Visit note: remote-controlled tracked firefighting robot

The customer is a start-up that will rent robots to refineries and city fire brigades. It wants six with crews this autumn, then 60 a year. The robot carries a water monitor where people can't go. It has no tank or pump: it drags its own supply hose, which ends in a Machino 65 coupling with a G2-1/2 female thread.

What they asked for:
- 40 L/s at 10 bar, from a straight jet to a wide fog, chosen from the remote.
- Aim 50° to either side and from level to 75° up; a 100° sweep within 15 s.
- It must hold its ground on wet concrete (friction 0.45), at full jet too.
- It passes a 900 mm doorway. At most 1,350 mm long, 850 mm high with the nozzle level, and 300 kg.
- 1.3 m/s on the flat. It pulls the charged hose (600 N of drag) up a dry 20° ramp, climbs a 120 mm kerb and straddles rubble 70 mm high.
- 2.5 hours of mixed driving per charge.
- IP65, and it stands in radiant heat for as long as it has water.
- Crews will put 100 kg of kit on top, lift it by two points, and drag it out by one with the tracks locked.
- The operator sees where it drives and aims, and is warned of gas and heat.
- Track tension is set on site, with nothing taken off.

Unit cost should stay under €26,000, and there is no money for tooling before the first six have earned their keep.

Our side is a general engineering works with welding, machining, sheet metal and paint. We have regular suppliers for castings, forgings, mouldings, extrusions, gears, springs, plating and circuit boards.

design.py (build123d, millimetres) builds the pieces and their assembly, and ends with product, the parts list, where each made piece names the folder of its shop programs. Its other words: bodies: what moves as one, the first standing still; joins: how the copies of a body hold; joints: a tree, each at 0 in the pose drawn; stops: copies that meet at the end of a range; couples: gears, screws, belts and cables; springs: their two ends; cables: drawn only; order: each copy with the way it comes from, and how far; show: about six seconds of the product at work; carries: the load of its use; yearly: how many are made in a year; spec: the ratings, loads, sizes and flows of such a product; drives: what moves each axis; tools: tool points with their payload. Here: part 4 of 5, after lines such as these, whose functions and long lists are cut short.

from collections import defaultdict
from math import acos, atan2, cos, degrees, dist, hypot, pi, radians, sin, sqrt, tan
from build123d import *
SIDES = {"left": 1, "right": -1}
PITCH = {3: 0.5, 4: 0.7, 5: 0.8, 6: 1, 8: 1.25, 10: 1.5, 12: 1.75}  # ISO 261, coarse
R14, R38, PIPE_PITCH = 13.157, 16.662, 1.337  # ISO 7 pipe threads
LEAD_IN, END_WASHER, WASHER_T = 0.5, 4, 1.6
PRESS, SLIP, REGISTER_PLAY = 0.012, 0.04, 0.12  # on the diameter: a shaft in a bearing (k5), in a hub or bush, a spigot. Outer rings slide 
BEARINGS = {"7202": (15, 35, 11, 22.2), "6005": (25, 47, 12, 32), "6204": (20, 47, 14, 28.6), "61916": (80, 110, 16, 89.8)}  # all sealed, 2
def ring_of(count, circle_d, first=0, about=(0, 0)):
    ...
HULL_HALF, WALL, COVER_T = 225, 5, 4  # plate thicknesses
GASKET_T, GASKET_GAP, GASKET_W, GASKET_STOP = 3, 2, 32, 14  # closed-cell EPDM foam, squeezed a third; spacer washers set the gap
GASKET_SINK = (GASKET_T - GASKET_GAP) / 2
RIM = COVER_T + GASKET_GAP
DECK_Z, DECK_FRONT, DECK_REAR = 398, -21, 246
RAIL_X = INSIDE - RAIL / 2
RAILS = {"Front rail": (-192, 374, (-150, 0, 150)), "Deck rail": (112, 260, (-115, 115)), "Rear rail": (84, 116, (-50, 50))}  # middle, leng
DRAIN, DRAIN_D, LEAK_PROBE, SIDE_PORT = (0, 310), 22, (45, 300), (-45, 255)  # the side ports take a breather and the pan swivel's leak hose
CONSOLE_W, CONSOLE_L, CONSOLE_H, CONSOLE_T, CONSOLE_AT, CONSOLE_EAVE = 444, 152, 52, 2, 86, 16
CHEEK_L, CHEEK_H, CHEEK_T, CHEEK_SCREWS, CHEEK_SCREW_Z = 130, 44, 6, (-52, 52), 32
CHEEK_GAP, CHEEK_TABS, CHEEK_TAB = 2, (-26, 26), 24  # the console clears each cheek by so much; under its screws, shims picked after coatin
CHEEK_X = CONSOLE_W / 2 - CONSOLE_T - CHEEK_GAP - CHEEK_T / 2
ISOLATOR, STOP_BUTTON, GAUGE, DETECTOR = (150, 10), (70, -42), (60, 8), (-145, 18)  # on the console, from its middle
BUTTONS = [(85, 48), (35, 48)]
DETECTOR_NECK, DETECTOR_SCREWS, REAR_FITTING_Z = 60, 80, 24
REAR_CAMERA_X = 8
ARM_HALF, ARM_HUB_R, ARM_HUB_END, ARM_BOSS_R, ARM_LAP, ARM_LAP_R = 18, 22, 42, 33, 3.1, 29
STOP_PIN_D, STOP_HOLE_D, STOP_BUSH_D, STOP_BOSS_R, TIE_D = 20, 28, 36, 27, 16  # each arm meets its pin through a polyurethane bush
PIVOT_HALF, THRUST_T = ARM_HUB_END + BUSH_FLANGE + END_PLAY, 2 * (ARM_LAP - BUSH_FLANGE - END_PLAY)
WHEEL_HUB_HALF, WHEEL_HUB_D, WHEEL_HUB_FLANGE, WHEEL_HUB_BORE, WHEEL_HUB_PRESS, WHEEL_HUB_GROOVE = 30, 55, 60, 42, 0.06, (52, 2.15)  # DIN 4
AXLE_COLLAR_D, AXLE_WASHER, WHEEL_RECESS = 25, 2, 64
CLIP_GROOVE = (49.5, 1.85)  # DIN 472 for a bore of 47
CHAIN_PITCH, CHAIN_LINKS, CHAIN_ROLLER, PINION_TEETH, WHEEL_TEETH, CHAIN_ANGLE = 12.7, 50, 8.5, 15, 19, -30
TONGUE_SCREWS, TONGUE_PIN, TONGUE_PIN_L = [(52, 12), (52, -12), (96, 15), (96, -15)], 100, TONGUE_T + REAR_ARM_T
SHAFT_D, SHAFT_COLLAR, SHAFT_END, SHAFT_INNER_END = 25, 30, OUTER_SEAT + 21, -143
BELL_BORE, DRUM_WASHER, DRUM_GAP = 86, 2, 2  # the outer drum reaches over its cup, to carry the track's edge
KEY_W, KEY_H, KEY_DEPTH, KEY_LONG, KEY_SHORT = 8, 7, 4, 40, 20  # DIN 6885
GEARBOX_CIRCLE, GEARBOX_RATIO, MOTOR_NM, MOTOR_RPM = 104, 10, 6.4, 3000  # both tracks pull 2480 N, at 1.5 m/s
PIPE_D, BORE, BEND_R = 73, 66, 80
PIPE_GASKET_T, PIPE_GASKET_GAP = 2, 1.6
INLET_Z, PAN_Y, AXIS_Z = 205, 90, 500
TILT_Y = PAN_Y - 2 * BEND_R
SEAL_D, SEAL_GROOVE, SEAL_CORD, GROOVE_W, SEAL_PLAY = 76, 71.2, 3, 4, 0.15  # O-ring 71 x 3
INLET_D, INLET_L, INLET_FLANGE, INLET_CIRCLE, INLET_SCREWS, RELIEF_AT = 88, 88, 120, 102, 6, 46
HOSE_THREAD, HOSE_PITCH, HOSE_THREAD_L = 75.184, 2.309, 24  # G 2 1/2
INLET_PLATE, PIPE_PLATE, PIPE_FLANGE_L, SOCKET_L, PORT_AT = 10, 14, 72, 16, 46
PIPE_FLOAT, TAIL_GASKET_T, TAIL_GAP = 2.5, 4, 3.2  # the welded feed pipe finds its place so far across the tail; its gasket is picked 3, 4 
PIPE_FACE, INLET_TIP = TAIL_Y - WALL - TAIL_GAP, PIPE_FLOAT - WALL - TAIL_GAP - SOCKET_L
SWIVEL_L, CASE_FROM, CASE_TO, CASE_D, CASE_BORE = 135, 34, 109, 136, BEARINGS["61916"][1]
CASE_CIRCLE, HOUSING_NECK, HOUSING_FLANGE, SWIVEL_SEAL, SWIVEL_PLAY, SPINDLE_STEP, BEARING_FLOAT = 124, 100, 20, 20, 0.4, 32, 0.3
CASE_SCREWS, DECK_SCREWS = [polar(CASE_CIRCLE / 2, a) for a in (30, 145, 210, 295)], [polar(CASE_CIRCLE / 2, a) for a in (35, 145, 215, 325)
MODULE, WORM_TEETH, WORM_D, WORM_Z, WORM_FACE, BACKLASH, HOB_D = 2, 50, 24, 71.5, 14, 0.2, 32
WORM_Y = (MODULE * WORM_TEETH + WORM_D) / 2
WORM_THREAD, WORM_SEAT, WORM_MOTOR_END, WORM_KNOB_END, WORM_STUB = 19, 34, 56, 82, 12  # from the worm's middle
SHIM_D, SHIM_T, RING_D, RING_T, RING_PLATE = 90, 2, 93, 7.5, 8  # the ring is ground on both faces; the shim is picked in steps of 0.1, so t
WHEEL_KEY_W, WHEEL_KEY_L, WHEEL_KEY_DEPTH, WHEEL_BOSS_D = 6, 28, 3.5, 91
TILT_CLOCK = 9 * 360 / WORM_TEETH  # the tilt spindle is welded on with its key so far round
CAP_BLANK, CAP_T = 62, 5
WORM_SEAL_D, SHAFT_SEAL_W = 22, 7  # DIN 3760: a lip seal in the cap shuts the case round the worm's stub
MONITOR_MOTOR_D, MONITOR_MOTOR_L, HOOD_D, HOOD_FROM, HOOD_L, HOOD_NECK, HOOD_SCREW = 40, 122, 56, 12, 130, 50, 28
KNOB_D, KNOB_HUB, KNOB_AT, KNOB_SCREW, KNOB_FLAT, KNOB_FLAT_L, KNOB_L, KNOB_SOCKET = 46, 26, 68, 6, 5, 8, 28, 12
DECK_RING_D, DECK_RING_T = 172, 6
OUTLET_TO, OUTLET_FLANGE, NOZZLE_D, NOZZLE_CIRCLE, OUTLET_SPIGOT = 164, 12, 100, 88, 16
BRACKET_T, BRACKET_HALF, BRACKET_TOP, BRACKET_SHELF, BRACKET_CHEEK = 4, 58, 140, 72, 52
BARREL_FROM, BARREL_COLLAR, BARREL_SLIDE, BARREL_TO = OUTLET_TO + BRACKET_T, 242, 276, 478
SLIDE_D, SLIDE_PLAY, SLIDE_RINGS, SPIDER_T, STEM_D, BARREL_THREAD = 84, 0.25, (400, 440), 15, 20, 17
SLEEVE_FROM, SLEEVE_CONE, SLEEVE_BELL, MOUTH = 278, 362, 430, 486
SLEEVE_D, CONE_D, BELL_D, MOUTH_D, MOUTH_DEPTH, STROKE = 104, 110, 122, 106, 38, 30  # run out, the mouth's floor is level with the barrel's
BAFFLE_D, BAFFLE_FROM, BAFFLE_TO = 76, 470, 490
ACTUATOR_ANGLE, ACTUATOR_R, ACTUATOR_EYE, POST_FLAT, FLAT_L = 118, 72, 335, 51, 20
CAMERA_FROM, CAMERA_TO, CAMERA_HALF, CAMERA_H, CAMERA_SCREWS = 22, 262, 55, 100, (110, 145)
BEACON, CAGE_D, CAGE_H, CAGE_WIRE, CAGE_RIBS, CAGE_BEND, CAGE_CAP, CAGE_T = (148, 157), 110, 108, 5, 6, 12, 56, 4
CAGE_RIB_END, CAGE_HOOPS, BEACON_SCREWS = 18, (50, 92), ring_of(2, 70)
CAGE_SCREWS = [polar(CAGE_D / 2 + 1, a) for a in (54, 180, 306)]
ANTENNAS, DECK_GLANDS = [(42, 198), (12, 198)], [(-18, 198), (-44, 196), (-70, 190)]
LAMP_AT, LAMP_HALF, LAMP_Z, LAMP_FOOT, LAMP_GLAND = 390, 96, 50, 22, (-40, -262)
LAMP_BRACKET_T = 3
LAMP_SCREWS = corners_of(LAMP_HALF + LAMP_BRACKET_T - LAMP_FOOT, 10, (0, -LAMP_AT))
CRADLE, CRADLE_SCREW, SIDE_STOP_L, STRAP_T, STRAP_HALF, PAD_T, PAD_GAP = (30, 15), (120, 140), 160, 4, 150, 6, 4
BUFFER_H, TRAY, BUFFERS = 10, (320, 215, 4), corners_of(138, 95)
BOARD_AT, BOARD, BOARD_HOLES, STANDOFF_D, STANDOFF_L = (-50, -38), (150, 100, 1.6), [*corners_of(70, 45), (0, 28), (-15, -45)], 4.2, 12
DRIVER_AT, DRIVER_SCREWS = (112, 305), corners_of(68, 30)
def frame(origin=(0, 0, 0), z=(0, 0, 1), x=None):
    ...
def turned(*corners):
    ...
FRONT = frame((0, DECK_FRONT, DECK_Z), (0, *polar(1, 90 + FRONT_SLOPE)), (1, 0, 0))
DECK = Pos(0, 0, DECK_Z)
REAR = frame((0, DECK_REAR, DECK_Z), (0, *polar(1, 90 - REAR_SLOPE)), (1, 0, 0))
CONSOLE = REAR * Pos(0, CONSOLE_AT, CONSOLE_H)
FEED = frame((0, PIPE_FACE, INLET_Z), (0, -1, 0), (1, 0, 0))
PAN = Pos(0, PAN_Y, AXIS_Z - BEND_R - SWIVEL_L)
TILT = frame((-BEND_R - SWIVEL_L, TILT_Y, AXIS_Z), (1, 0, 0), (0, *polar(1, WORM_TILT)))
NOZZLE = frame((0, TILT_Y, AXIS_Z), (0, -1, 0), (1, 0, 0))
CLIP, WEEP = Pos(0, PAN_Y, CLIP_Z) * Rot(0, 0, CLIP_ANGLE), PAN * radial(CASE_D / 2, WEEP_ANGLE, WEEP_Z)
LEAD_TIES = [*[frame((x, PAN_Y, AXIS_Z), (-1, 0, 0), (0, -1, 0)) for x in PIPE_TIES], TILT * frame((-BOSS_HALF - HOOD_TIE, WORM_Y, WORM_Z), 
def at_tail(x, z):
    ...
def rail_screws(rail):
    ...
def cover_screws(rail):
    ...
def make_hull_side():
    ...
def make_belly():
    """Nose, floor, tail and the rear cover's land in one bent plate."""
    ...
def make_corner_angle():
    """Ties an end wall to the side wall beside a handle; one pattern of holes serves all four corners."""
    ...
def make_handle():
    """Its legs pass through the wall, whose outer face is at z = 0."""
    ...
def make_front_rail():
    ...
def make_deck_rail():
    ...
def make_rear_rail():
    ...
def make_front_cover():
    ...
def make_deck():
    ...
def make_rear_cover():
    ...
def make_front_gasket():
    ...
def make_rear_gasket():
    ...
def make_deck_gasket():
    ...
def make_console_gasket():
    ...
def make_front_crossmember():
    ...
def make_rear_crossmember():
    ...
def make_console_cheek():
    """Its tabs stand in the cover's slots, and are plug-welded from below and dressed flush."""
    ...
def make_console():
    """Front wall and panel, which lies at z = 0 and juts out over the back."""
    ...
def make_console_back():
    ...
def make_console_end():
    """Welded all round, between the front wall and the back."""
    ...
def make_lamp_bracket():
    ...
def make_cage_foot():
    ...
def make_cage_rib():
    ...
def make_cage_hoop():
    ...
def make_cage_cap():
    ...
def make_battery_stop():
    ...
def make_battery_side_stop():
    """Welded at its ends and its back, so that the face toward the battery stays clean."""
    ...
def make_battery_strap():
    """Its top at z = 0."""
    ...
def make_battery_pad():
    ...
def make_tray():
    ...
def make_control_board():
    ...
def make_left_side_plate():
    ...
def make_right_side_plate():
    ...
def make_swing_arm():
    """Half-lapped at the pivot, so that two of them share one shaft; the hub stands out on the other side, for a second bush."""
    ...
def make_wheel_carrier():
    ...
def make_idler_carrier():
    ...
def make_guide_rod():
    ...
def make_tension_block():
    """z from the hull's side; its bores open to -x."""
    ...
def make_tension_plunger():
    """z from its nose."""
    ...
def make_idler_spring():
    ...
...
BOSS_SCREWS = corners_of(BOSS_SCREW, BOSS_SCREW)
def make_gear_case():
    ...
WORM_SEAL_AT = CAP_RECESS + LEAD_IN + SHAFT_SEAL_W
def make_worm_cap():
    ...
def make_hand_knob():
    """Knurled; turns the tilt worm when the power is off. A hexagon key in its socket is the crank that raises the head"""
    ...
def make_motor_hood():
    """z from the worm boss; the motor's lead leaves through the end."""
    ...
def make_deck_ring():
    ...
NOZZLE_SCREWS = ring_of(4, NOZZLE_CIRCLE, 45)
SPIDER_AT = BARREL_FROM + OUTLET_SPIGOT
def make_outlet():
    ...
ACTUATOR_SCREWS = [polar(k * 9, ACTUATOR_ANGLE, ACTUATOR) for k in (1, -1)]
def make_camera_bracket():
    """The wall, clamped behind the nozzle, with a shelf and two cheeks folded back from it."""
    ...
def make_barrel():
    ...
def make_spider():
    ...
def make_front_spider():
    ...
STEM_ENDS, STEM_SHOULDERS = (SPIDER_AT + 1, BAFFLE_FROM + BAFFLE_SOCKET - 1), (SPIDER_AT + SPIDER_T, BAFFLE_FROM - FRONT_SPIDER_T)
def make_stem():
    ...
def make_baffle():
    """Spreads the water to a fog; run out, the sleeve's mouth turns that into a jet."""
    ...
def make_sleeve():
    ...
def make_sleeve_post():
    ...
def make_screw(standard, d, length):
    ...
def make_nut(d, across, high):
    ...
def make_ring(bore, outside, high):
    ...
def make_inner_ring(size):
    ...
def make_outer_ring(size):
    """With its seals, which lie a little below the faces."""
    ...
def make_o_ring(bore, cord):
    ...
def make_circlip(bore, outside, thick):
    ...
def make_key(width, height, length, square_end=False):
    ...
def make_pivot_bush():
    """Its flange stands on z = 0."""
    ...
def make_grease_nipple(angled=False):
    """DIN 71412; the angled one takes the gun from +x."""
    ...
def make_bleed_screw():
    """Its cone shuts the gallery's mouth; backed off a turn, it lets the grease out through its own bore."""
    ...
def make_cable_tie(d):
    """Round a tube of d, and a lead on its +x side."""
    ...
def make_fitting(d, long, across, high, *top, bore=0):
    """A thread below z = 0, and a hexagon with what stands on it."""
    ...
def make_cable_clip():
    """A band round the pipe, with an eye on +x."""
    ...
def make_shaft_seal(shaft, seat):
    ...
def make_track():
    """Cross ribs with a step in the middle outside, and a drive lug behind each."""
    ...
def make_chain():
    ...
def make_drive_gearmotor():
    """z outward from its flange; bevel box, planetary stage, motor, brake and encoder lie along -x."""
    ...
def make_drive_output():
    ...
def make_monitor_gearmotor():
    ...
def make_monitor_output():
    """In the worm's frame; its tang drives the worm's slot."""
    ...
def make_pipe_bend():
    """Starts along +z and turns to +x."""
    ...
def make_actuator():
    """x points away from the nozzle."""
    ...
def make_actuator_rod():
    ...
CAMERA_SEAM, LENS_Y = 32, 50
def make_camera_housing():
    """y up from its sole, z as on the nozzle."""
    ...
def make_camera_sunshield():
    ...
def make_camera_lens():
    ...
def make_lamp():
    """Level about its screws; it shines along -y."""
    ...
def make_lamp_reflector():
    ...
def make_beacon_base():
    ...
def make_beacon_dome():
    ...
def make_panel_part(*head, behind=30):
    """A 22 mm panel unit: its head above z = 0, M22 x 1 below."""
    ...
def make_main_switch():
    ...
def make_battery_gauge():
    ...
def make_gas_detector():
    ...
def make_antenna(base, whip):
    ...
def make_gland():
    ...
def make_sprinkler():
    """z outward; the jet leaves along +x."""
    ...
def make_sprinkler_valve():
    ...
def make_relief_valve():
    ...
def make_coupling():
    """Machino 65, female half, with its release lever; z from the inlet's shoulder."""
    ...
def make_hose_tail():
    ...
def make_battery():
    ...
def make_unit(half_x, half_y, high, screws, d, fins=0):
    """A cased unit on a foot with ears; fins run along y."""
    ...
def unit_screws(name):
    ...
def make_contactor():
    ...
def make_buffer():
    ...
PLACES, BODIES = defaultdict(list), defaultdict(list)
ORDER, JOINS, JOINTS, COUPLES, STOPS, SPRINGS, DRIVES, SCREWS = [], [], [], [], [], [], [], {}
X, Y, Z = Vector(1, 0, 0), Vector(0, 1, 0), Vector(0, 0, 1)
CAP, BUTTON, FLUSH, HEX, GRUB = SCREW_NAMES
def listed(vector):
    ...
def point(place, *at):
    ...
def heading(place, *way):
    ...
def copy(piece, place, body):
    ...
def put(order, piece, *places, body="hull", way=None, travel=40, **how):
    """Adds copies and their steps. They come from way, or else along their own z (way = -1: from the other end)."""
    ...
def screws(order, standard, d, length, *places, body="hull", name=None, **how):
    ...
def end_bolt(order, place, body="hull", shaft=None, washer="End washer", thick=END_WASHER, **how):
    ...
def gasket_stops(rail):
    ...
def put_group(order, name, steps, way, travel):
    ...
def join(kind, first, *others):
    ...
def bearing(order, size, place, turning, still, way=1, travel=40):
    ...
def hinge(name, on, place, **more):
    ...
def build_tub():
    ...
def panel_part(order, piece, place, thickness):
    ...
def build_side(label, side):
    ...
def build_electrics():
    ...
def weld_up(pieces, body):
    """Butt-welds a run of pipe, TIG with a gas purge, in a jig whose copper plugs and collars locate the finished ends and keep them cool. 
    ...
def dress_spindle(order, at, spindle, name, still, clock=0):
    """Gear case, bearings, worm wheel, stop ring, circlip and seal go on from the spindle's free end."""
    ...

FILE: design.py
def worm_drive(order, at, wheel, name, still, ratio):
    body, axis = f"{name} worm", at * frame((0, WORM_Y, WORM_Z), X, -Y)
    worm = put(order, "Worm", axis, body=body, travel=115, lead=WORM_LEAD, at=point(axis))
    for way in (1, -1):
        rings = bearing(order, "7202", axis * frame((0, 0, way * WORM_SEAT), way * Z), body, still, travel=50)
        join("press", worm, rings[0])
    cap, steps = at * worm_end(1), []
    join("press", put(steps, "Worm cap", cap, body=still), put(steps, "Worm seal", cap * frame((0, 0, WORM_SEAL_AT), -Z), body=still, travel=15))
    put_group(order, f"{name} worm cap", steps, heading(cap), 40)
    motor = [copy("Monitor gearmotor", at * worm_end(-1), still), copy("Monitor output", axis, body)]
    order.append({"put": motor, "from": heading(axis, 0, 0, -1), "travel": 20})
    screws(order, CAP, 4, 12, *[at * worm_end(way) * Pos(*p, CAP_T) for way in (1, -1) for p in BOSS_SCREWS], body=still)
    hinge(body, still, axis)
    COUPLES.append({"follows": body, "drive": name, "ratio": ratio, "between": [worm, wheel]})
    # 4 N m at 1.9 A and 75 rpm, limited to 2.9 A; 50:1 at 31%
    DRIVES.append({"joint": name, "by": motor, "rated": 60, "peak": 90, "speed": 9, "brake": True})  # there is no brake: the worm's 4.8 degree lead locks itself
    return axis


def build_nozzle(order, outlet):
    steps, core, camera = [], [], []
    stem = put(core, "Stem", NOZZLE, body="tilt")
    put(core, "Spider", NOZZLE * Pos(0, 0, SPIDER_AT) * Rot(0, 0, 90), body="tilt", way=-1)
    end_bolt(core, NOZZLE * frame((0, 0, SPIDER_AT), -Z), "tilt", stem, "Washer M10")
    put(steps, "Barrel", NOZZLE, body="tilt")
    put(steps, "O-ring 79", *[NOZZLE * Pos(0, 0, z) for z in SLIDE_RINGS], body="tilt", travel=90)
    put_group(steps, "stem", core, Y, 320)
    put(steps, "Front spider", NOZZLE * Pos(0, 0, STEM_SHOULDERS[1]) * Rot(0, 0, 90), body="tilt")
    put(steps, "Baffle", NOZZLE, body="tilt")
    put(steps, "End washer", NOZZLE * Pos(0, 0, BAFFLE_TO), body="tilt", travel=10)
    join("glue", stem, screws(steps, CAP, 10, 30, NOZZLE * Pos(0, 0, BAFFLE_TO + END_WASHER), body="tilt"))  # thread locker
    turned_to = NOZZLE * Rot(0, 0, ACTUATOR_ANGLE)
    put(steps, "Sleeve", turned_to, body="sleeve", travel=230)

    sole = NOZZLE * Pos(0, BRACKET_TOP)
    put(camera, "Camera bracket", NOZZLE, body="tilt")
    camera.append({"put": [copy("Camera housing", sole, "tilt"), copy("Camera sunshield", sole, "tilt"), copy("Camera lens", sole * Pos(0, LENS_Y, CAMERA_TO - 8), "tilt")], "from": [0, 0, 1], "travel": 20})
    screws(camera, CAP, 6, 12, *[NOZZLE * frame((0, BRACKET_TOP - BRACKET_T, z), -Y) for z in CAMERA_SCREWS], body="tilt")
    ram = turned_to * Pos(ACTUATOR_R, 0)
    actuator = [copy("Sleeve actuator", ram, "tilt"), copy("Actuator rod", ram, "sleeve")]
    camera.append({"put": actuator, "from": [0, -1, 0], "travel": 20})
    screws(camera, CAP, 4, 12, *[NOZZLE * frame((*p, OUTLET_TO), -Z) for p in ACTUATOR_SCREWS], body="tilt")
    put_group(order, "camera", camera, -Y, 100)
    put(order, "O-ring 71", NOZZLE * Pos(0, 0, SPIDER_AT - 7), body="tilt", travel=15)
    join("glue", outlet, put(order, "Pipe gasket", NOZZLE * Pos(0, 0, SPIDER_AT - PIPE_GASKET_GAP), body="tilt", travel=10))
    put_group(order, "nozzle", steps, -Y, 200)
    for x, y in NOZZLE_SCREWS:
        screws(order, CAP, 6, 30, NOZZLE * frame((x, y, OUTLET_TO - OUTLET_FLANGE), -Z), body="tilt", path=[[0, 32, 0], listed(X * 8 * x)])
    post = turned_to * frame((POST_FLAT, 0, ACTUATOR_EYE), X)
    put(order, "Sleeve post", post, body="sleeve", way=heading(turned_to, 0, 1, 0))
    screws(order, CAP, 8, 35, post * Pos(0, 0, ACTUATOR_R + 6 - POST_FLAT), body="sleeve")
    JOINTS.append({"name": "sleeve", "type": "slide", "on": "tilt", "moves": "sleeve", "at": point(NOZZLE, 0, 0, SLEEVE_CONE), "axis": [0, -1, 0], "range": [0, STROKE]})
    DRIVES.append({"joint": "sleeve", "by": actuator, "rated": 1200, "peak": 1500, "speed": 7, "brake": True})  # there is no brake: its screw locks itself


def build_monitor():
    monitor, head, deck = [], [], []
    loop_x = -BEND_R - SWIVEL_L
    pan_link, pan = weld_up([("Swivel spindle", PAN), ("Pipe bend", frame((0, PAN_Y, AXIS_Z - BEND_R), Z, -X)), ("Cross tube", frame((-BEND_R, PAN_Y, AXIS_Z), -X)),
                             ("Pipe bend", frame((loop_x, PAN_Y, AXIS_Z), -X, -Y)), ("Pipe bend", frame((loop_x - BEND_R, PAN_Y - BEND_R, AXIS_Z), -Y, X)), ("Swivel housing", TILT)], "pan")
    tilt_link, tilt = weld_up([("Swivel spindle", TILT * Rot(0, 0, TILT_CLOCK)), ("Pipe bend", frame((-BEND_R, TILT_Y, AXIS_Z), X, -Y)), ("Outlet", NOZZLE)], "tilt")
    feed_pipe, feed = weld_up([("Pipe flange", FEED), ("Feed tube", FEED * Pos(0, 0, PIPE_FLANGE_L)), ("Pipe bend", frame((0, PAN_Y + BEND_R, INLET_Z), -Y, Z)), ("Swivel housing", PAN)], "hull")
    join("weld", put(deck, "Deck", DECK), put(deck, "Front crossmember", Location(), way=-1), put(deck, "Rear crossmember", Location(), way=-1))

    put_group(monitor, "pan link", pan_link, Z, 10)
    join("clamp", pan[0], put(monitor, "Cable clip", CLIP, body="pan", in_place="opened"))
    put(monitor, "Deck ring", Pos(0, PAN_Y, DECK_Z), way=-1, travel=125)
    put_group(monitor, "deck", deck, -Z, 125)
    wheel = dress_spindle(monitor, PAN, pan[0], "pan", "hull")
    screws(monitor, FLUSH, 6, 20, *[Pos(x, PAN_Y + y, DECK_Z + DECK_RING_T) for x, y in DECK_SCREWS])
    put_group(monitor, "feed pipe", feed_pipe, -Z, 60)
    screws(monitor, CAP, 6, 25, *[PAN * frame((*p, HOUSING_FLANGE), -Z) for p in CASE_SCREWS])
    JOINTS.append({"name": "pan", "type": "hinge", "on": "hull", "moves": "pan", "at": [0, PAN_Y, DECK_Z], "axis": [0, 0, 1], "range": [-60, 60]})  # the controller's limits, inside the stops
    worm_drive(monitor, PAN, wheel, "pan", "hull", WORM_TEETH)
    put(monitor, "Hose barb", WEEP, travel=10)
    put(monitor, "Sprinkler valve", FEED * VALVE_PORT, travel=15)
    put(monitor, "Pressure transmitter", FEED * PRESSURE_PORT, travel=15)
    join("glue", feed[0], put(monitor, "Tail gasket", FEED * Pos(0, 0, -(TAIL_GAP + TAIL_GASKET_T) / 2), way=-1, travel=10))

    beacon, cage = DECK * Pos(*BEACON), []
    monitor.append({"put": [copy("Beacon base", beacon, "hull"), copy("Beacon dome", beacon, "hull")], "from": [0, 0, 1], "travel": 20})
    screws(monitor, CAP, 5, 12, *[beacon * frame((*p, -COVER_T), -Z) for p in BEACON_SCREWS])
    foot = put(cage, "Cage foot", beacon)
    ribs = put(cage, "Cage rib", *[beacon * Rot(0, 0, 21 + k * 360 / CAGE_RIBS) for k in range(CAGE_RIBS)])
    for piece, z in (("Cage cap", CAGE_H + CAGE_WIRE / 2), *[("Cage hoop", z) for z in CAGE_HOOPS]):
        join("weld", put(cage, piece, beacon * Pos(0, 0, z), travel=80), *ribs)
    join("weld", foot, *ribs)
    put_group(monitor, "cage", cage, Z, 110)
    screws(monitor, CAP, 4, 8, *[beacon * frame((*p, -COVER_T), -Z) for p in CAGE_SCREWS])
    put(monitor, "Radio antenna", DECK * Pos(*ANTENNAS[0]))
    put(monitor, "Video antenna", DECK * Pos(*ANTENNAS[1]))
    put(monitor, "Gland", *[DECK * Pos(*p) for p in DECK_GLANDS], travel=15)

    put(ORDER, "Deck gasket", *[DECK * Pos(side * RAIL_X, RAILS["Deck rail"][0], -RIM - GASKET_SINK) * Rot(0, 0, 90 - 90 * side) for side in (1, -1)])
    gasket_stops("Deck rail")
    ORDER.extend([{"group": "monitor", "steps": monitor}, {"put": ["@monitor"], "path": [[0, 0, 30], [0, -30, 0], [0, 0, 300]]}])  # its flange goes in under the tail's land
    screws(ORDER, BUTTON, 6, 12, *[DECK * Pos(*p) for p in rail_screws("Deck rail")])

    put_group(head, "tilt link", tilt_link, X, 10)
    build_nozzle(head, tilt[-1])
    wheel = dress_spindle(head, TILT, tilt[0], "tilt", "pan", TILT_CLOCK)
    put_group(ORDER, "head", head, X, 50)
    for x, y in CASE_SCREWS:
        screws(ORDER, CAP, 6, 25, TILT * frame((x, y, HOUSING_FLANGE), -Z), body="pan", path=[[-27, 0, 0], heading(TILT, 0.3 * x, 0.3 * y, 0), [-200, 0, 0]])
    JOINTS.append({"name": "tilt", "type": "hinge", "on": "pan", "moves": "tilt", "at": point(NOZZLE), "axis": [-1, 0, 0], "range": [0, 85]})
    axis = worm_drive(ORDER, TILT, wheel, "tilt", "pan", -WORM_TEETH)
    put(ORDER, "Hand knob", knob := axis * Pos(0, 0, KNOB_AT), body="tilt worm")
    screws(ORDER, GRUB, 5, 8, knob * frame((KNOB_FLAT + 8, 0, KNOB_SCREW), X), body="tilt worm")
    cover = put(ORDER, "Motor hood", hood := TILT * worm_end(-1), body="pan", travel=120)
    screws(ORDER, GRUB, 5, 5, hood * frame((MONITOR_MOTOR_D / 2 + 5, 0, HOOD_SCREW), X), body="pan")
    put(ORDER, "Gland", hood * Pos(0, 0, HOOD_L), body="pan", travel=15)
    join("tie", pan[2], *put(ORDER, "Pipe tie", *LEAD_TIES[:-1], body="pan", in_place="tied"))
    join("tie", cover, put(ORDER, "Hood tie", LEAD_TIES[-1], body="pan", in_place="tied"))

    steps, mouth = [], at_tail(0, INLET_Z)
    put(steps, "Inlet", mouth)
    put(steps, "O-ring 71", mouth * Pos(0, 0, INLET_TIP + 5.5), way=-1, travel=15)
    put_group(ORDER, "inlet", steps, Y, 30)
    screws(ORDER, CAP, 6, 30, *[mouth * Pos(*p, INLET_PLATE) for p in ring_of(INLET_SCREWS, INLET_CIRCLE)])
    put(ORDER, "Relief valve", mouth * frame((0, INLET_D / 2, RELIEF_AT), Y), travel=15)
    hose = mouth * Pos(0, 0, INLET_L) * Rot(0, 0, -15)
    put(ORDER, "Pipe gasket", hose * Pos(0, 0, HOSE_THREAD_L + (PIPE_GASKET_GAP - PIPE_GASKET_T) / 2), travel=10)
    ORDER.append({"put": [copy("Coupling", hose, "hull"), copy("Coupling band", hose * Pos(0, 0, 10), "hull"), copy("Hose tail", hose, "hull")], "from": [0, 1, 0], "travel": 40})


def close_rear():
    steps, console = [], []
    put(ORDER, "Rear gasket", REAR * Pos(0, 0, -RIM - GASKET_SINK))
    gasket_stops("Rear rail")
    cover = put(steps, "Rear cover", REAR)
    cheeks = put(steps, "Console cheek", *[REAR * frame((side * CHEEK_X - CHEEK_T / 2, CONSOLE_AT, 0), X, Y) for side in (1, -1)], way=heading(REAR))
    join("weld", cover, *cheeks)
    put_group(ORDER, "rear cover", steps, heading(REAR), 40)
    screws(ORDER, BUTTON, 6, 12, *[REAR * Pos(*p) for p in cover_screws("Rear rail")])
    put(ORDER, "Console gasket", REAR * Pos(0, CONSOLE_AT, -GASKET_SINK), travel=55)
    for side, cheek in zip((1, -1), cheeks):
        join("glue", cheek, *put(ORDER, "Console shim", *[REAR * frame((side * (CHEEK_X + CHEEK_T / 2), CONSOLE_AT + s, CHEEK_SCREW_Z), side * X) for s in CHEEK_SCREWS], travel=10))
    hood = put(console, "Console", CONSOLE)
    ends = put(console, "Console end", *[CONSOLE * frame((side * (CONSOLE_W / 2 - CONSOLE_T / 2) - CONSOLE_T / 2, 0, 0), X, Y) for side in (1, -1)], way=heading(CONSOLE, 0, 1, -1), travel=10)
    join("weld", hood, *ends)
    join("weld", put(console, "Console back", CONSOLE * frame((0, CONSOLE_L / 2, 0), -Y, X), way=-1, travel=30), hood, *ends)
    for piece, x in (("Gas head", DETECTOR[0]), ("Hull camera", REAR_CAMERA_X)):
        panel_part(console, piece, CONSOLE * frame((x, CONSOLE_L / 2, -REAR_FITTING_Z), Y), CONSOLE_T)
    for piece, at in (("Main switch", ISOLATOR), ("Stop button", STOP_BUTTON), ("Battery gauge", GAUGE), *[("Push button", p) for p in BUTTONS]):
        panel_part(console, piece, CONSOLE * Pos(*at), CONSOLE_T)
    put(console, "Gas detector", CONSOLE * Pos(*DETECTOR))
    screws(console, CAP, 5, 12, *[CONSOLE * frame((*p, -CONSOLE_T), -Z) for p in ring_of(2, DETECTOR_SCREWS, 0, DETECTOR)])
    put_group(ORDER, "console", console, heading(REAR), 70)
    screws(ORDER, BUTTON, 6, 10, *[CONSOLE * frame((side * CONSOLE_W / 2, s, CHEEK_SCREW_Z - CONSOLE_H), side * X) for side in (1, -1) for s in CHEEK_SCREWS])


def close_front():
    """Last, when every lead is plugged into the tray. The lamp's lead is long enough for the cover to lie beside the hull."""
    steps = []
    put(ORDER, "Front gasket", FRONT * Pos(0, 0, -RIM - GASKET_SINK), path=[heading(FRONT, 0, 0, 3), heading(FRONT, 0, -450, 0)])
    gasket_stops("Front rail")
    put(steps, "Front cover", FRONT)
    put(steps, "Gland", FRONT * Pos(*LAMP_GLAND), travel=15)
    put(steps, "Lamp bracket", *[FRONT * Pos(side * (LAMP_HALF + LAMP_BRACKET_T), -LAMP_AT) * Rot(0, 0, 90 + 90 * side) for side in (1, -1)])
    screws(steps, BUTTON, 6, 12, *[FRONT * Pos(*p, LAMP_BRACKET_T) for p in LAMP_SCREWS])
    put(steps, "Nut M6", *[FRONT * frame((*p, -COVER_T), -Z) for p in LAMP_SCREWS], travel=10)
    lamp = Pos(*point(FRONT, 0, -LAMP_AT, LAMP_Z))
    steps.append({"put": [copy("Lamp", lamp, "hull"), copy("Lamp reflector", lamp, "hull")], "from": [0, 0, 1], "travel": 70})
    screws(steps, BUTTON, 8, 16, *[lamp * frame((side * (LAMP_HALF + LAMP_BRACKET_T), 0, 0), side * X) for side in (1, -1)])
    ORDER.extend([{"group": "front cover", "steps": steps}, {"put": ["@front cover"], "path": [heading(FRONT, 0, 0, 10), heading(FRONT, 0, -450, 0)]}])
    screws(ORDER, BUTTON, 6, 12, *[FRONT * Pos(*p) for p in rail_screws("Front rail")])


build_tub()
for label, side in SIDES.items():
    build_side(label, side)
build_electrics()
build_monitor()
close_rear()
close_front()


def copies(piece, shape=None):
    shape = shape or make_screw(*SCREWS[piece])
    return [place * shape for place in PLACES[piece]]


if __name__ == "__main__":
    assembly = Compound(children=[
        *copies("Belly", make_belly()),  # Belly
        *copies("Hull side", make_hull_side()),  # Hull side
        *copies("Battery stop", make_battery_stop()),  # Battery stop
        *copies("Battery side stop", make_battery_side_stop()),  # Battery side stop
        *copies("Corner angle", make_corner_angle()),  # Corner angle
        *copies("Handle", make_handle()),  # Handle
        *copies("Front rail", make_front_rail()),  # Front rail
        *copies("Deck rail", make_deck_rail()),  # Deck rail
        *copies("Rear rail", make_rear_rail()),  # Rear rail
        *copies("Front cover", make_front_cover()),  # Front cover
        *copies("Deck", make_deck()),  # Deck
        *copies("Front crossmember", make_front_crossmember()),  # Front crossmember
        *copies("Rear crossmember", make_rear_crossmember()),  # Rear crossmember
        *copies("Rear cover", make_rear_cover()),  # Rear cover
        *copies("Console cheek", make_console_cheek()),  # Console cheek
        *copies("Console", make_console()),  # Console
        *copies("Console end", make_console_end()),  # Console end
        *copies("Console back", make_console_back()),  # Console back
        *copies("Front gasket", make_front_gasket()),  # Front gasket
        *copies("Deck gasket", make_deck_gasket()),  # Deck gasket
        *copies("Rear gasket", make_rear_gasket()),  # Rear gasket
        *copies("Console gasket", make_console_gasket()),  # Console gasket
        *copies("Lamp bracket", make_lamp_bracket()),  # Lamp bracket
        *copies("Cage foot", make_cage_foot()),  # Cage foot
        *copies("Cage rib", make_cage_rib()),  # Cage rib
        *copies("Cage hoop", make_cage_hoop()),  # Cage hoop
        *copies("Cage cap", make_cage_cap()),  # Cage cap
        *copies("Battery strap", make_battery_strap()),  # Battery strap
        *copies("Battery pad", make_battery_pad()),  # Battery pad
        *copies("Tray", make_tray()),  # Tray
        *copies("Control board", make_control_board()),  # Control board
        *copies("Left side plate", make_left_side_plate()),  # Left side plate
        *copies("Right side plate", make_right_side_plate()),  # Right side plate
        *copies("Swing arm", make_swing_arm()),  # Swing arm
        *copies("Wheel carrier", make_wheel_carrier()),  # Wheel carrier
        *copies("Idler carrier", make_idler_carrier()),  # Idler carrier
        *copies("Guide rod", make_guide_rod()),  # Guide rod
        *copies("Tension block", make_tension_block()),  # Tension block
        *copies("Tension plunger", make_tension_plunger()),  # Tension plunger
        *copies("Idler spring", make_idler_spring()),  # Idler spring
        *copies("Wheel hub", make_wheel_hub()),  # Wheel hub
        *copies("Idler wheel", make_idler_wheel()),  # Idler wheel
        *copies("Lead wheel", make_lead_wheel()),  # Lead wheel
        *copies("Road wheel", make_road_wheel()),  # Road wheel
        *copies("Top roller", make_top_roller()),  # Top roller
        *copies("Long axle", make_long_axle()),  # Long axle
        *copies("Short axle", make_short_axle()),  # Short axle
        *copies("Pivot shaft", make_pivot_shaft()),  # Pivot shaft
        *copies("Pivot sleeve", make_pivot_sleeve()),  # Pivot sleeve
        *copies("Lap collar", make_lap_collar()),  # Lap collar
        *copies("Pivot cap", make_pivot_cap()),  # Pivot cap
        *copies("Cross pin", make_cross_pin()),  # Cross pin
        *copies("Stop pin", make_stop_pin()),  # Stop pin
        *copies("Spring spigot", make_spring_spigot()),  # Spring spigot
        *copies("Spring seat", make_spring_seat()),  # Spring seat
        *copies("Lead spring", make_lead_spring()),  # Lead spring
        *copies("Bogie spring", make_bogie_spring()),  # Bogie spring
        *copies("Spring bar", make_spring_bar()),  # Spring bar
        *copies("Carrier bar", make_carrier_bar()),  # Carrier bar
        *copies("Inner rear arm", make_inner_rear_arm()),  # Inner rear arm
        *copies("Outer rear arm", make_outer_rear_arm()),  # Outer rear arm
        *copies("Tongue plate", make_tongue_plate()),  # Tongue plate
        *copies("Chain cam", make_chain_cam()),  # Chain cam
        *copies("Cup plate", make_cup_plate()),  # Cup plate
        *copies("Drive housing", make_drive_housing()),  # Drive housing
        *copies("Bearing cup", make_bearing_cup()),  # Bearing cup
        *copies("Drive shaft", make_drive_shaft()),  # Drive shaft
        *copies("Sprocket shaft", make_sprocket_shaft()),  # Sprocket shaft
        *copies("Sprocket hub", make_sprocket_hub()),  # Sprocket hub
        *copies("Track sprocket", make_track_sprocket()),  # Track sprocket
        *copies("Inner drum", make_inner_drum()),  # Inner drum
        *copies("Outer drum", make_outer_drum()),  # Outer drum
        *copies("Chain pinion", make_chain_pinion()),  # Chain pinion
        *copies("Chain wheel", make_chain_wheel()),  # Chain wheel
        *copies("Chain guard", make_chain_guard()),  # Chain guard
        *copies("Guard post", make_guard_post()),  # Guard post
        *copies("Inlet", make_inlet()),  # Inlet
        *copies("Pipe gasket", make_pipe_gasket()),  # Pipe gasket
        *copies("Tail gasket", make_tail_gasket()),  # Tail gasket
        *copies("Pipe flange", make_pipe_flange()),  # Pipe flange
        *copies("Feed tube", make_feed_tube()),  # Feed tube
        *copies("Cross tube", make_cross_tube()),  # Cross tube
        *copies("Swivel housing", make_swivel_housing()),  # Swivel housing
        *copies("Swivel spindle", make_swivel_spindle()),  # Swivel spindle
        *copies("Gear case", make_gear_case()),  # Gear case
        *copies("Stop ring", make_stop_ring()),  # Stop ring
        *copies("Worm wheel", make_worm_wheel()),  # Worm wheel
        *copies("Worm", make_worm()),  # Worm
        *copies("Worm cap", make_worm_cap()),  # Worm cap
        *copies("Hand knob", make_hand_knob()),  # Hand knob
        *copies("Motor hood", make_motor_hood()),  # Motor hood
        *copies("Deck ring", make_deck_ring()),  # Deck ring
        *copies("Outlet", make_outlet()),  # Outlet
        *copies("Camera bracket", make_camera_bracket()),  # Camera bracket
        *copies("Barrel", make_barrel()),  # Barrel
        *copies("Spider", make_spider()),  # Spider
        *copies("Front spider", make_front_spider()),  # Front spider
        *copies("Stem", make_stem()),  # Stem
        *copies("Baffle", make_baffle()),  # Baffle
        *copies("Sleeve", make_sleeve()),  # Sleeve
        *copies("Sleeve post", make_sleeve_post()),  # Sleeve post
        *copies("Track", make_track()),  # Track
        *copies("Chain", make_chain()),  # Chain
        *copies("Drive gearmotor", make_drive_gearmotor()),  # Drive gearmotor
        *copies("Drive output", make_drive_output()),  # Drive output
        *copies("Monitor gearmotor", make_monitor_gearmotor()),  # Monitor gearmotor
        *copies("Monitor output", make_monitor_output()),  # Monitor output
        *copies("Sleeve actuator", make_actuator()),  # Sleeve actuator
        *copies("Actuator rod", make_actuator_rod()),  # Actuator rod
        *copies("Pipe bend", make_pipe_bend()),  # Pipe bend
        *copies("Coupling", make_coupling()),  # Coupling
        *copies("Coupling band", make_ring(100, 108, 40)),  # Coupling band
        *copies("Hose tail", make_hose_tail()),  # Hose tail
        *copies("Relief valve", make_relief_valve()),  # Relief valve
        *copies("Sprinkler valve", make_sprinkler_valve()),  # Sprinkler valve
        *copies("Pressure transmitter", make_fitting(R14, 9, 22, 8, (11, 8), (11, 50, 1), (7, 50), (7, 62), (0, 62))),  # Pressure transmitter
        *copies("Sprinkler", make_sprinkler()),  # Sprinkler
        *copies("Camera housing", make_camera_housing()),  # Camera housing
        *copies("Camera sunshield", make_camera_sunshield()),  # Camera sunshield
        *copies("Camera lens", make_camera_lens()),  # Camera lens
        *copies("Hull camera", make_panel_part((13, 0), (13, 7, 1), (9, 7), (9, 5), (0, 6))),  # Hull camera
        *copies("Heat probe", make_panel_part((12.5, 0), (12.5, 6, 2), (5, 6), (5, 4), (0, 4))),  # Heat probe
        *copies("Charge socket", make_panel_part((19, 0), (19, 4), (17, 4), (17, 16, 2), (0, 16))),  # Charge socket
        *copies("Gas head", make_panel_part((15, 0), (15, 8), (19, 8), (19, 52, 4), (0, 52), behind=18)),  # Gas head
        *copies("Gas detector", make_gas_detector()),  # Gas detector
        *copies("Main switch", make_main_switch()),  # Main switch
        *copies("Stop button", make_panel_part((15, 0), (15, 12), (9, 12), (9, 18), (20, 18), (20, 26), (13, 31), (0, 32), behind=42)),  # Stop button
        *copies("Push button", make_panel_part((12.5, 0), (12.5, 3, 1), (9, 3), (9, 4), (0, 4))),  # Push button
        *copies("Battery gauge", make_battery_gauge()),  # Battery gauge
        *copies("Panel nut", make_nut(22, 26, 4)),  # Panel nut
        *copies("Lamp", make_lamp()),  # Lamp
        *copies("Lamp reflector", make_lamp_reflector()),  # Lamp reflector
        *copies("Beacon base", make_beacon_base()),  # Beacon base
        *copies("Beacon dome", make_beacon_dome()),  # Beacon dome

        *copies("Radio antenna", make_antenna(160, 190)),  # Radio antenna
        *copies("Video antenna", make_antenna(56, 0)),  # Video antenna
        *copies("Battery", make_battery()),  # Battery
        *copies("Motor driver", make_unit(60, 42, 38, DRIVER_SCREWS, 5, 10)),  # Motor driver
        *copies("Converter", make_unit(43, 34, 30, unit_screws("Converter"), 4, 8)),  # Converter
        *copies("Fuse block", make_unit(14, 25, 26, unit_screws("Fuse block"), 4)),  # Fuse block
        *copies("Contactor", make_contactor()),  # Contactor
        *copies("Radio", make_unit(35, 32, 22, unit_screws("Radio"), 4)),  # Radio
        *copies("Buffer", make_buffer()),  # Buffer
        *copies("Standoff", make_ring(3, STANDOFF_D, STANDOFF_L)),  # Standoff
        *copies("Gland", make_gland()),  # Gland
        *copies("Breather", make_fitting(12, 6, 17, 4, (8, 4), (8, 9, 2), (0, 9))),  # Breather
        *copies("Drain valve", make_fitting(DRAIN_D, WALL, 27, 6, (11, 12, 2), (0, 12))),  # Drain valve
        *copies("Hose barb", make_fitting(6, 6, 8, 4, (2.5, 4), (2.5, 14, LEAD_IN), (0, 14), bore=3)),  # Hose barb
        *copies("Leak probe", turned((0, 0), (14, 0), (14, 10, 2), (0, 10))),  # Leak probe
        *copies("Grease nipple", make_grease_nipple()),  # Grease nipple
        *copies("Angled nipple", make_grease_nipple(True)),  # Angled nipple
        *copies("Bleed screw", make_bleed_screw()),  # Bleed screw
        *copies("Grease relief valve", make_fitting(8, 5.5, 11, 5, (4, 5), (4, 8, 1), (0, 8))),  # Grease relief valve
        *copies("Cable clip", make_cable_clip()),  # Cable clip
        *copies("Pipe tie", make_cable_tie(PIPE_D)),  # Pipe tie
        *copies("Hood tie", make_cable_tie(HOOD_D)),  # Hood tie
        *copies("Pivot bush", make_pivot_bush()),  # Pivot bush
        *copies("Stop bush", make_ring(STOP_HOLE_D, STOP_BUSH_D + 0.1, 2 * ARM_HALF)),  # Stop bush
        *copies("Shaft seal", make_shaft_seal(SHAFT_D, BEARINGS["6005"][1])),  # Shaft seal
        *copies("Worm seal", make_shaft_seal(WORM_STUB - SLIP, WORM_SEAL_D)),  # Worm seal
        *copies("O-ring 25", make_o_ring(25, SEAL_CORD)),  # O-ring 25
        *copies("O-ring 30", make_o_ring(30, 2)),  # O-ring 30
        *copies("O-ring 48", make_o_ring(48, SEAL_CORD)),  # O-ring 48
        *copies("O-ring 71", make_o_ring(71, SEAL_CORD)),  # O-ring 71
        *copies("O-ring 79", make_o_ring(79, SEAL_CORD)),  # O-ring 79
        *copies("O-ring 85", make_o_ring(85, 2)),  # O-ring 85
        *copies("Circlip 47", make_circlip(41, CLIP_GROOVE[0], 1.75)),  # Circlip 47
        *copies("Circlip 55", make_circlip(WHEEL_HUB_GROOVE[0], 62, 2)),  # Circlip 55
        *copies("Circlip 80", make_circlip(76.5, 87, 2.5)),  # Circlip 80
        *copies("Key 8x7x40", make_key(KEY_W, KEY_H, KEY_LONG)),  # Key 8x7x40
        *copies("Key 8x7x20", make_key(KEY_W, KEY_H, KEY_SHORT, True)),  # Key 8x7x20
        *copies("Key 6x6x28", make_key(WHEEL_KEY_W, WHEEL_KEY_W, WHEEL_KEY_L)),  # Key 6x6x28
        *copies("Dowel pin", turned((0, 0), (4, 0, LEAD_IN), (4, TONGUE_PIN_L, LEAD_IN), (0, TONGUE_PIN_L))),  # Dowel pin
        *copies("End washer", make_ring(10.5, 30, END_WASHER)),  # End washer
        *copies("Spacer washer", make_ring(6.4, GASKET_STOP, GASKET_GAP)),  # Spacer washer
        *copies("Thrust washer", make_ring(21, 37, THRUST_T)),  # Thrust washer
        *copies("Support washer", make_ring(SHAFT_D + 0.1, 35, DRUM_WASHER)),  # Support washer
        *copies("Axle washer", make_ring(20.1, 28, AXLE_WASHER)),  # Axle washer
        *copies("Console shim", turned((3.2, 0), (7, 0), (7, CHEEK_GAP, 1.5), (3.2, CHEEK_GAP))),  # Console shim
        *copies("Shim ring", make_ring(SWIVEL_BEARING[0] + 0.1, SHIM_D, SHIM_T)),  # Shim ring
        *copies("Washer M8", make_ring(8.4, 16, WASHER_T)),  # Washer M8
        *copies("Washer M10", make_ring(10.5, 25, END_WASHER)),  # Washer M10
        *copies("Nut M6", make_nut(6, 10, 5.2)),  # Nut M6
        *copies("Bearing 7202 inner", make_inner_ring("7202")),  # Bearing 7202 inner
        *copies("Bearing 7202 outer", make_outer_ring("7202")),  # Bearing 7202 outer
        *copies("Bearing 6005 inner", make_inner_ring("6005")),  # Bearing 6005 inner
        *copies("Bearing 6005 outer", make_outer_ring("6005")),  # Bearing 6005 outer
        *copies("Bearing 6204 inner", make_inner_ring("6204")),  # Bearing 6204 inner
        *copies("Bearing 6204 outer", make_outer_ring("6204")),  # Bearing 6204 outer
        *copies("Bearing 61916 inner", make_inner_ring("61916")),  # Bearing 61916 inner
        *copies("Bearing 61916 outer", make_outer_ring("61916")),  # Bearing 61916 outer
        *copies("Flush screw M6x16"),  # Flush screw M6x16
        *copies("Painted flush screw M6x20"),  # Painted flush screw M6x20
        *copies("Flush screw M6x20"),  # Flush screw M6x20
        *copies("Painted flush screw M8x20"),  # Painted flush screw M8x20
        *copies("Hex bolt M10x20"),  # Hex bolt M10x20
        *copies("Hex bolt M12x45"),  # Hex bolt M12x45
        *copies("Set screw M5x5"),  # Set screw M5x5
        *copies("Set screw M5x8"),  # Set screw M5x8
        *copies("Set screw M8x20"),  # Set screw M8x20
        *copies("Cap screw M3x6"),  # Cap screw M3x6
        *copies("Cap screw M4x8"),  # Cap screw M4x8
        *copies("Cap screw M4x12"),  # Cap screw M4x12
        *copies("Cap screw M5x8"),  # Cap screw M5x8
        *copies("Cap screw M5x12"),  # Cap screw M5x12
        *copies("Cap screw M6x12"),  # Cap screw M6x12
        *copies("Cap screw M6x25"),  # Cap screw M6x25
        *copies("Cap screw M6x30"),  # Cap screw M6x30
        *copies("Cap screw M8x16"),  # Cap screw M8x16
        *copies("Cap screw M8x20"),  # Cap screw M8x20
        *copies("Cap screw M8x25"),  # Cap screw M8x25
        *copies("Cap screw M8x35"),  # Cap screw M8x35
        *copies("Cap screw M10x30"),  # Cap screw M10x30
        *copies("Cap screw M12x45"),  # Cap screw M12x45
        *copies("Button screw M6x10"),  # Button screw M6x10
        *copies("Button screw M6x12"),  # Button screw M6x12
        *copies("Button screw M6x30"),  # Button screw M6x30
        *copies("Button screw M8x10"),  # Button screw M8x10
        *copies("Button screw M8x16"),  # Button screw M8x16
        *copies("Button screw M8x20"),  # Button screw M8x20
    ])

STEEL, SHAFT_STEEL, ALLOY_STEEL, STAINLESS = "mild steel S235", "steel C45", "alloy steel 42CrMo4", "stainless steel 304"
ALUMINIUM, SHEET_ALUMINIUM, EPDM, FOAM = "aluminium 6061-T6", "aluminium 5052-H32", "rubber EPDM", "foam"
BLACK, RED, WHITE, ANODISED = "#1c1d1f paint", "#c4162a paint", "white paint", "black anodised"
ZINC, POLISHED, SILVER, RUBBER = "zinc steel", "stainless steel", "aluminium", "black rubber"
MADE = {
    "Belly": (STEEL, BLACK),
    "Hull side": (STEEL, BLACK),
    "Battery stop": (STEEL, BLACK),
    "Battery side stop": (STEEL, BLACK),
    "Corner angle": (STEEL, BLACK),
    "Handle": ("structural steel S355", BLACK),
    "Front rail": (STEEL, ZINC),
    "Deck rail": (STEEL, ZINC),
    "Rear rail": (STEEL, ZINC),
    "Front cover": (STEEL, BLACK),
    "Deck": (STEEL, BLACK),
    "Front crossmember": (STEEL, BLACK),
    "Rear crossmember": (STEEL, BLACK),
    "Rear cover": (STEEL, BLACK),
    "Console cheek": (STEEL, BLACK),
    "Console": (STEEL, BLACK),
    "Console end": (STEEL, BLACK),
    "Console back": (STEEL, BLACK),
    "Front gasket": (FOAM, RUBBER),
    "Deck gasket": (FOAM, RUBBER),
    "Rear gasket": (FOAM, RUBBER),
    "Console gasket": (FOAM, RUBBER),
    "Lamp bracket": (STEEL, BLACK),
    "Cage foot": (STEEL, WHITE),
    "Cage rib": (STEEL, WHITE),
    "Cage hoop": (STEEL, WHITE),
    "Cage cap": (STEEL, WHITE),
    "Battery strap": (STEEL, ZINC),
    "Battery pad": (FOAM, RUBBER),
    "Tray": (SHEET_ALUMINIUM, "aluminium"),
    "Control board": ("FR4", "green plastic"),
    "Left side plate": (STEEL, RED),
    "Right side plate": (STEEL, RED),
    "Swing arm": (ALUMINIUM, ANODISED),
    "Wheel carrier": (ALUMINIUM, ANODISED),
    "Idler carrier": (ALUMINIUM, ANODISED),
    "Guide rod": (SHAFT_STEEL, "chrome"),
    "Tension block": (ALUMINIUM, ANODISED),
    "Tension plunger": (STAINLESS, POLISHED),
    "Idler spring": ("spring steel", "dark grey paint"),
    "Wheel hub": ("structural steel S355", ZINC),
    "Idler wheel": (ALUMINIUM, ANODISED),
    "Lead wheel": (ALUMINIUM, ANODISED),
    "Road wheel": (ALUMINIUM, ANODISED),
    "Top roller": (ALUMINIUM, ANODISED),
    "Long axle": (SHAFT_STEEL, ZINC),
    "Short axle": (SHAFT_STEEL, ZINC),
    "Pivot shaft": ("stainless steel 420", POLISHED),
    "Pivot sleeve": (STAINLESS, POLISHED),
    "Lap collar": (STAINLESS, POLISHED),
    "Pivot cap": (STEEL, ZINC),
    "Cross pin": (ALLOY_STEEL, ZINC),
    "Stop pin": (ALLOY_STEEL, ZINC),
    "Spring spigot": (STEEL, ZINC),
    "Spring seat": (SHAFT_STEEL, ZINC),
    "Lead spring": ("spring steel", "dark grey paint"),
    "Bogie spring": ("spring steel", "dark grey paint"),
    "Spring bar": (STEEL, BLACK),
    "Carrier bar": (STEEL, BLACK),
    "Inner rear arm": (STEEL, BLACK),
    "Outer rear arm": (STEEL, BLACK),
    "Tongue plate": ("structural steel S355", BLACK),
    "Chain cam": (SHAFT_STEEL, ZINC),
    "Cup plate": (STEEL, ZINC),
    "Drive housing": (STEEL, BLACK),
    "Bearing cup": (STEEL, BLACK),
    "Drive shaft": (ALLOY_STEEL, ZINC),
    "Sprocket shaft": (ALLOY_STEEL, ZINC),
    "Sprocket hub": ("structural steel S355", BLACK),
    "Track sprocket": ("structural steel S355", BLACK),
    "Inner drum": (ALUMINIUM, ANODISED),
    "Outer drum": (ALUMINIUM, ANODISED),
    "Chain pinion": (SHAFT_STEEL, "blackened steel"),
    "Chain wheel": (SHAFT_STEEL, "blackened steel"),
    "Chain guard": (ALUMINIUM, RED),
    "Guard post": (STEEL, ZINC),
    "Inlet": (STAINLESS, POLISHED),
    "Pipe gasket": (EPDM, RUBBER),
    "Tail gasket": (EPDM, RUBBER),
    "Pipe flange": (STAINLESS, POLISHED),
    "Feed tube": (STAINLESS, POLISHED),
    "Cross tube": (STAINLESS, POLISHED),
    "Swivel housing": (STAINLESS, POLISHED),
    "Swivel spindle": (STAINLESS, POLISHED),
    "Gear case": (ALUMINIUM, ANODISED),
    "Stop ring": (STEEL, ZINC),
    "Worm wheel": ("phosphor bronze", "bronze"),
    "Worm": (ALLOY_STEEL, "blackened steel"),
    "Worm cap": (ALUMINIUM, ANODISED),
    "Hand knob": (ALUMINIUM, ANODISED),
    "Motor hood": (ALUMINIUM, ANODISED),
    "Deck ring": (STAINLESS, POLISHED),
    "Outlet": (STAINLESS, POLISHED),
    "Camera bracket": (STEEL, BLACK),
    "Barrel": (ALUMINIUM, SILVER),
    "Spider": (STAINLESS, POLISHED),
    "Front spider": (STAINLESS, POLISHED),
    "Stem": (STAINLESS, POLISHED),
    "Baffle": (ALUMINIUM, SILVER),
    "Sleeve": (ALUMINIUM, SILVER),
    "Sleeve post": (ALUMINIUM, SILVER),
}


def thread(d, start, end, male=False, pitch=None):
    return {"male": male, "d": d, "pitch": pitch or PITCH[d], "from": list(start), "to": list(end)}


def bought(name, finish=None, grams=None, **more):
    return {"bought": name, **({"finish": finish} if finish else {}), **({"grams": grams} if grams else {}), **more}


PANEL_THREAD = [thread(22, (0, 0, 0), (0, 0, -14), True, 1)]
DRIVE_UNIT = "right-angle servo gearmotor 48 V 2000 W, 10:1, hollow shaft 25, with spring brake, hand release and encoder"
MONITOR_UNIT = "DC gear motor 24 V 45 W, 4 N m at 75 rpm, IP65, with multi-turn absolute encoder (SSI, RS-422)"
ACTUATOR_UNIT = "linear actuator 24 V 36 W, 1200 N, stroke 30, with limit switches, IP66"
COUPLING_UNIT = "Machino hose coupling 65, G2-1/2"
CAMERA_UNIT = "infrared camera 720p in an outdoor housing, 12 V 8 W, IP66"
LAMP_UNIT, BEACON_UNIT = "LED light bar 24 V 36 W, IP67", "flashing beacon with sounder, 24 V 5 W, IP65"
SWIVEL_BEARING_UNIT, WORM_BEARING_UNIT = "ball bearing 61916-2RS, 80 x 110 x 16", "angular contact ball bearing 7202-B-2RS, 15 x 35 x 11"
BOUGHT = {
    "Track": bought("rubber track 150 x 55 x 40, flame-retardant, steel cords", "black rubber", 8200, material="rubber"),
    "Chain": bought("roller chain 08B-1, 50 links", "blackened steel", 440),
    "Drive gearmotor": bought(DRIVE_UNIT, "dark grey paint", 14200, threads=[thread(8, (*p, 0), (*p, -14)) for p in ring_of(6, GEARBOX_CIRCLE, CHAIN_ANGLE)]),
    "Drive output": bought(DRIVE_UNIT, "steel", 330),
    "Monitor gearmotor": bought(MONITOR_UNIT, "black paint", 640),
    "Monitor output": bought(MONITOR_UNIT, "steel", 25),
    "Sleeve actuator": bought(ACTUATOR_UNIT, "#7d8894 paint", 420, threads=[thread(4, (k * 9, 0, BARREL_FROM), (k * 9, 0, BARREL_FROM + 12)) for k in (1, -1)]),
    "Actuator rod": bought(ACTUATOR_UNIT, POLISHED, 90),
    "Pipe bend": bought("weld bend 90 degrees, 73 x 3.5, radius 80", POLISHED, 760, material=STAINLESS),
    "Coupling": bought(COUPLING_UNIT, SILVER, 650, material=ALUMINIUM, threads=[thread(HOSE_THREAD, (0, 0, 0), (0, 0, HOSE_THREAD_L), pitch=HOSE_PITCH)]),
    "Coupling band": bought(COUPLING_UNIT, "#c8202c plastic", 60),
    "Hose tail": bought(COUPLING_UNIT, SILVER, 380, material=ALUMINIUM),
    "Relief valve": bought("relief and vent valve R3/8, 12 bar", POLISHED, 170, material=STAINLESS, threads=[thread(R38, (0, 0, 0), (0, 0, -9), True, PIPE_PITCH)]),
    "Sprinkler valve": bought("solenoid valve R1/4, 24 V 6 W, 16 bar, two hose tails", "brass", 210, threads=[thread(R14, (0, 0, 0), (0, 0, -9), True, PIPE_PITCH)]),
    "Pressure transmitter": bought("pressure transmitter R1/4, 0 to 16 bar, 4 to 20 mA, 24 V 0.5 W, IP67", POLISHED, 90, material=STAINLESS, threads=[thread(R14, (0, 0, 0), (0, 0, -9), True, PIPE_PITCH)]),
    "Sprinkler": bought("angled flat-fan spray nozzle R1/4 with hose tail", "brass", 60, threads=[thread(R14, (0, 0, 0), (0, 0, -8), True, PIPE_PITCH)]),
    "Camera housing": bought(CAMERA_UNIT, "#ecebe2 paint", 1300, threads=[thread(6, (0, 0, z), (0, 14, z)) for z in CAMERA_SCREWS]),
    "Camera sunshield": bought(CAMERA_UNIT, "#e4f0ee paint", 260),
    "Camera lens": bought(CAMERA_UNIT, "black plastic", 60),
    "Hull camera": bought("flush camera M22, 720p, 12 V 2 W, IP68", "dark grey plastic", 50, threads=PANEL_THREAD),
    "Heat probe": bought("infrared temperature sensor M22, 24 V 0.5 W", POLISHED, 70, threads=PANEL_THREAD),
    "Charge socket": bought("charging socket M22 with cap, 60 V 15 A, IP67", "dark grey plastic", 45, threads=PANEL_THREAD),
    "Gas head": bought("gas sensor head M22 with sinter cap", SILVER, 180, threads=PANEL_THREAD),
    "Gas detector": bought("gas detector transmitter, 24 V 2 W", "#2f9fdc paint", 520, threads=[thread(5, (*p, 0), (*p, 12)) for p in ring_of(2, DETECTOR_SCREWS)]),
    "Main switch": bought("rotary main switch 22 mm, 60 V 10 A, IP66", "black plastic", 70, threads=PANEL_THREAD),
    "Stop button": bought("emergency stop button 22 mm, two NC contacts, 24 V 10 A, IP66", "#d42a2a plastic", 65, threads=PANEL_THREAD),
    "Push button": bought("push button 22 mm, 24 V 2 A, IP67", POLISHED, 30, threads=PANEL_THREAD),
    "Battery gauge": bought("battery gauge 48 V, 22 mm fixing", "light grey plastic", 35, threads=PANEL_THREAD),
    "Panel nut": bought("lock nut M22 x 1", POLISHED, 7, threads=[thread(22, (0, 0, 0), (0, 0, 4), pitch=1)]),
    "Lamp": bought(LAMP_UNIT, BLACK, 760, threads=[thread(8, (k * LAMP_HALF, 0, 0), (k * (LAMP_HALF - 14), 0, 0)) for k in (1, -1)]),
    "Lamp reflector": bought(LAMP_UNIT, "chrome", 70),
    "Beacon base": bought(BEACON_UNIT, "dark grey plastic", 190, threads=[thread(5, (*p, 0), (*p, 10)) for p in BEACON_SCREWS]),
    "Beacon dome": bought(BEACON_UNIT, "#f26a14 plastic", 80),
    "Radio antenna": bought("whip antenna 433 MHz, bulkhead M12 x 1", "black plastic", 80, threads=[thread(12, (0, 0, 0), (0, 0, -7), True, 1)]),
    "Video antenna": bought("stub antenna 2.4 GHz, bulkhead M12 x 1", "black plastic", 30, threads=[thread(12, (0, 0, 0), (0, 0, -7), True, 1)]),
    "Battery": bought("LiFePO4 battery 48 V 55 Ah, IP67, with protection board, thermistor, 200 A fuse and two handles", "#27486e paint", 26000),
    "Motor driver": bought("servo driver 48 V 60 A, 100 A peak, CAN, brake output", "aluminium", 620),
    "Converter": bought("DC-DC converter 48 V to 24 V 15 A", "aluminium", 330),
    "Fuse block": bought("fuse block 80 V, main fuse 150 A, branch fuses 10 A and 20 A, minus stud", "black plastic", 90),
    "Contactor": bought("contactor 48 V 200 A with precharge, coil 24 V 4 W", "black plastic", 380),
    "Radio": bought("radio transceiver module for data and video, 12 V 8 W, 1 km", "light grey paint", 180),
    "Buffer": bought("vibration mount M4, male and female, 15 x 10, short stud", "dark grey paint", 6, threads=[thread(4, (0, 0, 0), (0, 0, -STRAP_T), True), thread(4, (0, 0, BUFFER_H), (0, 0, 5))]),
    "Standoff": bought("STANDOFF M3x12"),
    "Gland": bought("GLAND M12", "black plastic"),
    "Breather": bought("membrane breather plug M12 x 1.5, IP67", "black plastic", 4, threads=[thread(12, (0, 0, 0), (0, 0, -6), True, 1.5)]),
    "Drain valve": bought("one-way drain plug M22 x 1.5 with silicone flap", POLISHED, 35, material=STAINLESS, threads=[thread(DRAIN_D, (0, 0, 0), (0, 0, -WALL), True, 1.5)]),
    "Hose barb": bought("hose barb M6 for a bore of 4", "brass", 4, threads=[thread(6, (0, 0, 0), (0, 0, -6), True)]),
    "Leak probe": bought("water leak probe, self-adhesive, 24 V 0.1 W, open collector", "black plastic", 15),
    "Grease nipple": bought("grease nipple DIN 71412 A, M8", POLISHED, 4, threads=[thread(8, (0, 0, 0), (0, 0, -5.5), True)]),
    "Angled nipple": bought("grease nipple DIN 71412 C, M8", POLISHED, 8, threads=[thread(8, (0, 0, 0), (0, 0, -5.5), True)]),
    "Bleed screw": bought("bleed screw M8, hexagon 8, cone seat", POLISHED, 6, threads=[thread(8, (0, 0, 1), (0, 0, -8), True)]),
    "Grease relief valve": bought("grease relief valve M8, 70 bar", POLISHED, 7, threads=[thread(8, (0, 0, 0), (0, 0, -5.5), True)]),
    "Cable clip": bought("band clip 73 with cable eye 15", POLISHED, 26, material=STAINLESS, flexible=True),
    "Pipe tie": bought("coated stainless cable tie 8 x 300, ball lock", POLISHED, 8, material=STAINLESS, flexible=True),
    "Hood tie": bought("coated stainless cable tie 8 x 250, ball lock", POLISHED, 7, material=STAINLESS, flexible=True),
    "Pivot bush": bought("flanged plain bearing 20 x 23 x 16.5, PTFE on bronze", "bronze", 16, material="phosphor bronze"),
    "Stop bush": bought("polyurethane bush 28 x 36 x 36, 90 Shore A", "dark grey plastic", 17, material="TPU"),
    "Shaft seal": bought("radial shaft seal 25 x 47 x 7, NBR, double lip", "black rubber", 12, material="rubber NBR"),
    "Worm seal": bought("radial shaft seal 12 x 22 x 7, NBR, double lip", "black rubber", 3, material="rubber NBR"),
    "O-ring 25": bought("ORING 25x3", material="rubber NBR"),
    "O-ring 30": bought("ORING 30x2", material="rubber NBR"),
    "O-ring 48": bought("ORING 48x3", material="rubber NBR"),
    "O-ring 71": bought("ORING 71x3", material=EPDM),
    "O-ring 79": bought("ORING 79x3", material=EPDM),
    "O-ring 85": bought("ORING 85x2", material="rubber NBR"),
    "Circlip 47": bought("circlip DIN 472 47 x 1.75", "blackened steel", 7, material="spring steel", flexible=True),
    "Circlip 55": bought("circlip DIN 471 55 x 2", "blackened steel", 11, material="spring steel", flexible=True),
    "Circlip 80": bought("circlip DIN 471 80 x 2.5", "blackened steel", 27, material="spring steel", flexible=True),
    "Key 8x7x40": bought("parallel key DIN 6885 A 8 x 7 x 40", "steel", 17),
    "Key 8x7x20": bought("parallel key DIN 6885 AB 8 x 7 x 20", "steel", 8),
    "Key 6x6x28": bought("parallel key DIN 6885 A 6 x 6 x 28", "steel", 8),
    "Dowel pin": bought("ISO2338 8x14"),
    "End washer": bought("heavy washer 10.5 x 30 x 4", POLISHED, 20, material=STAINLESS),
    "Spacer washer": bought("spacer washer 6.4 x 14 x 2", POLISHED, 2, material=STAINLESS),
    "Thrust washer": bought("ISO7089 M20", POLISHED),
    "Support washer": bought("support washer DIN 988 25 x 35 x 2", "steel", 7),
    "Axle washer": bought("support washer DIN 988 20 x 28 x 2", POLISHED, 5, material=STAINLESS),
    "Console shim": bought("chamfered shim washer 6.4 x 14, picked 0.5 to 3.5 thick", POLISHED, 2, material=STAINLESS),
    "Shim ring": bought("shim ring 80 x 90, picked 1.7 to 2.3 thick", "steel", 21),
    "Washer M8": bought("ISO7089 M8", POLISHED),
    "Washer M10": bought("heavy washer DIN 7349 10.5 x 25 x 4", POLISHED, 13, material=STAINLESS),
    "Nut M6": bought("ISO4032 M6", POLISHED),
    "Bearing 7202 inner": bought(WORM_BEARING_UNIT, "steel", 15),
    "Bearing 7202 outer": bought(WORM_BEARING_UNIT, "steel", 30),
    "Bearing 6005 inner": bought("BEARING 6005"),
    "Bearing 6005 outer": bought("BEARING 6005"),
    "Bearing 6204 inner": bought("BEARING 6204"),
    "Bearing 6204 outer": bought("BEARING 6204"),
    "Bearing 61916 inner": bought(SWIVEL_BEARING_UNIT, "steel", 140),
    "Bearing 61916 outer": bought(SWIVEL_BEARING_UNIT, "steel", 240),
    **{name: bought(f"{standard} M{d}x{length}", RED if name.startswith("Painted") else POLISHED) for name, (standard, d, length) in SCREWS.items()},
}


def free(body, *at):
    return [body, list(at), None]


def along(place, z=0, way=1, body="hull"):
    return [body, point(place, 0, 0, z), heading(place, 0, 0, way)]


def end(at, way, body="hull"):
    return along(frame(at, way), body=body)
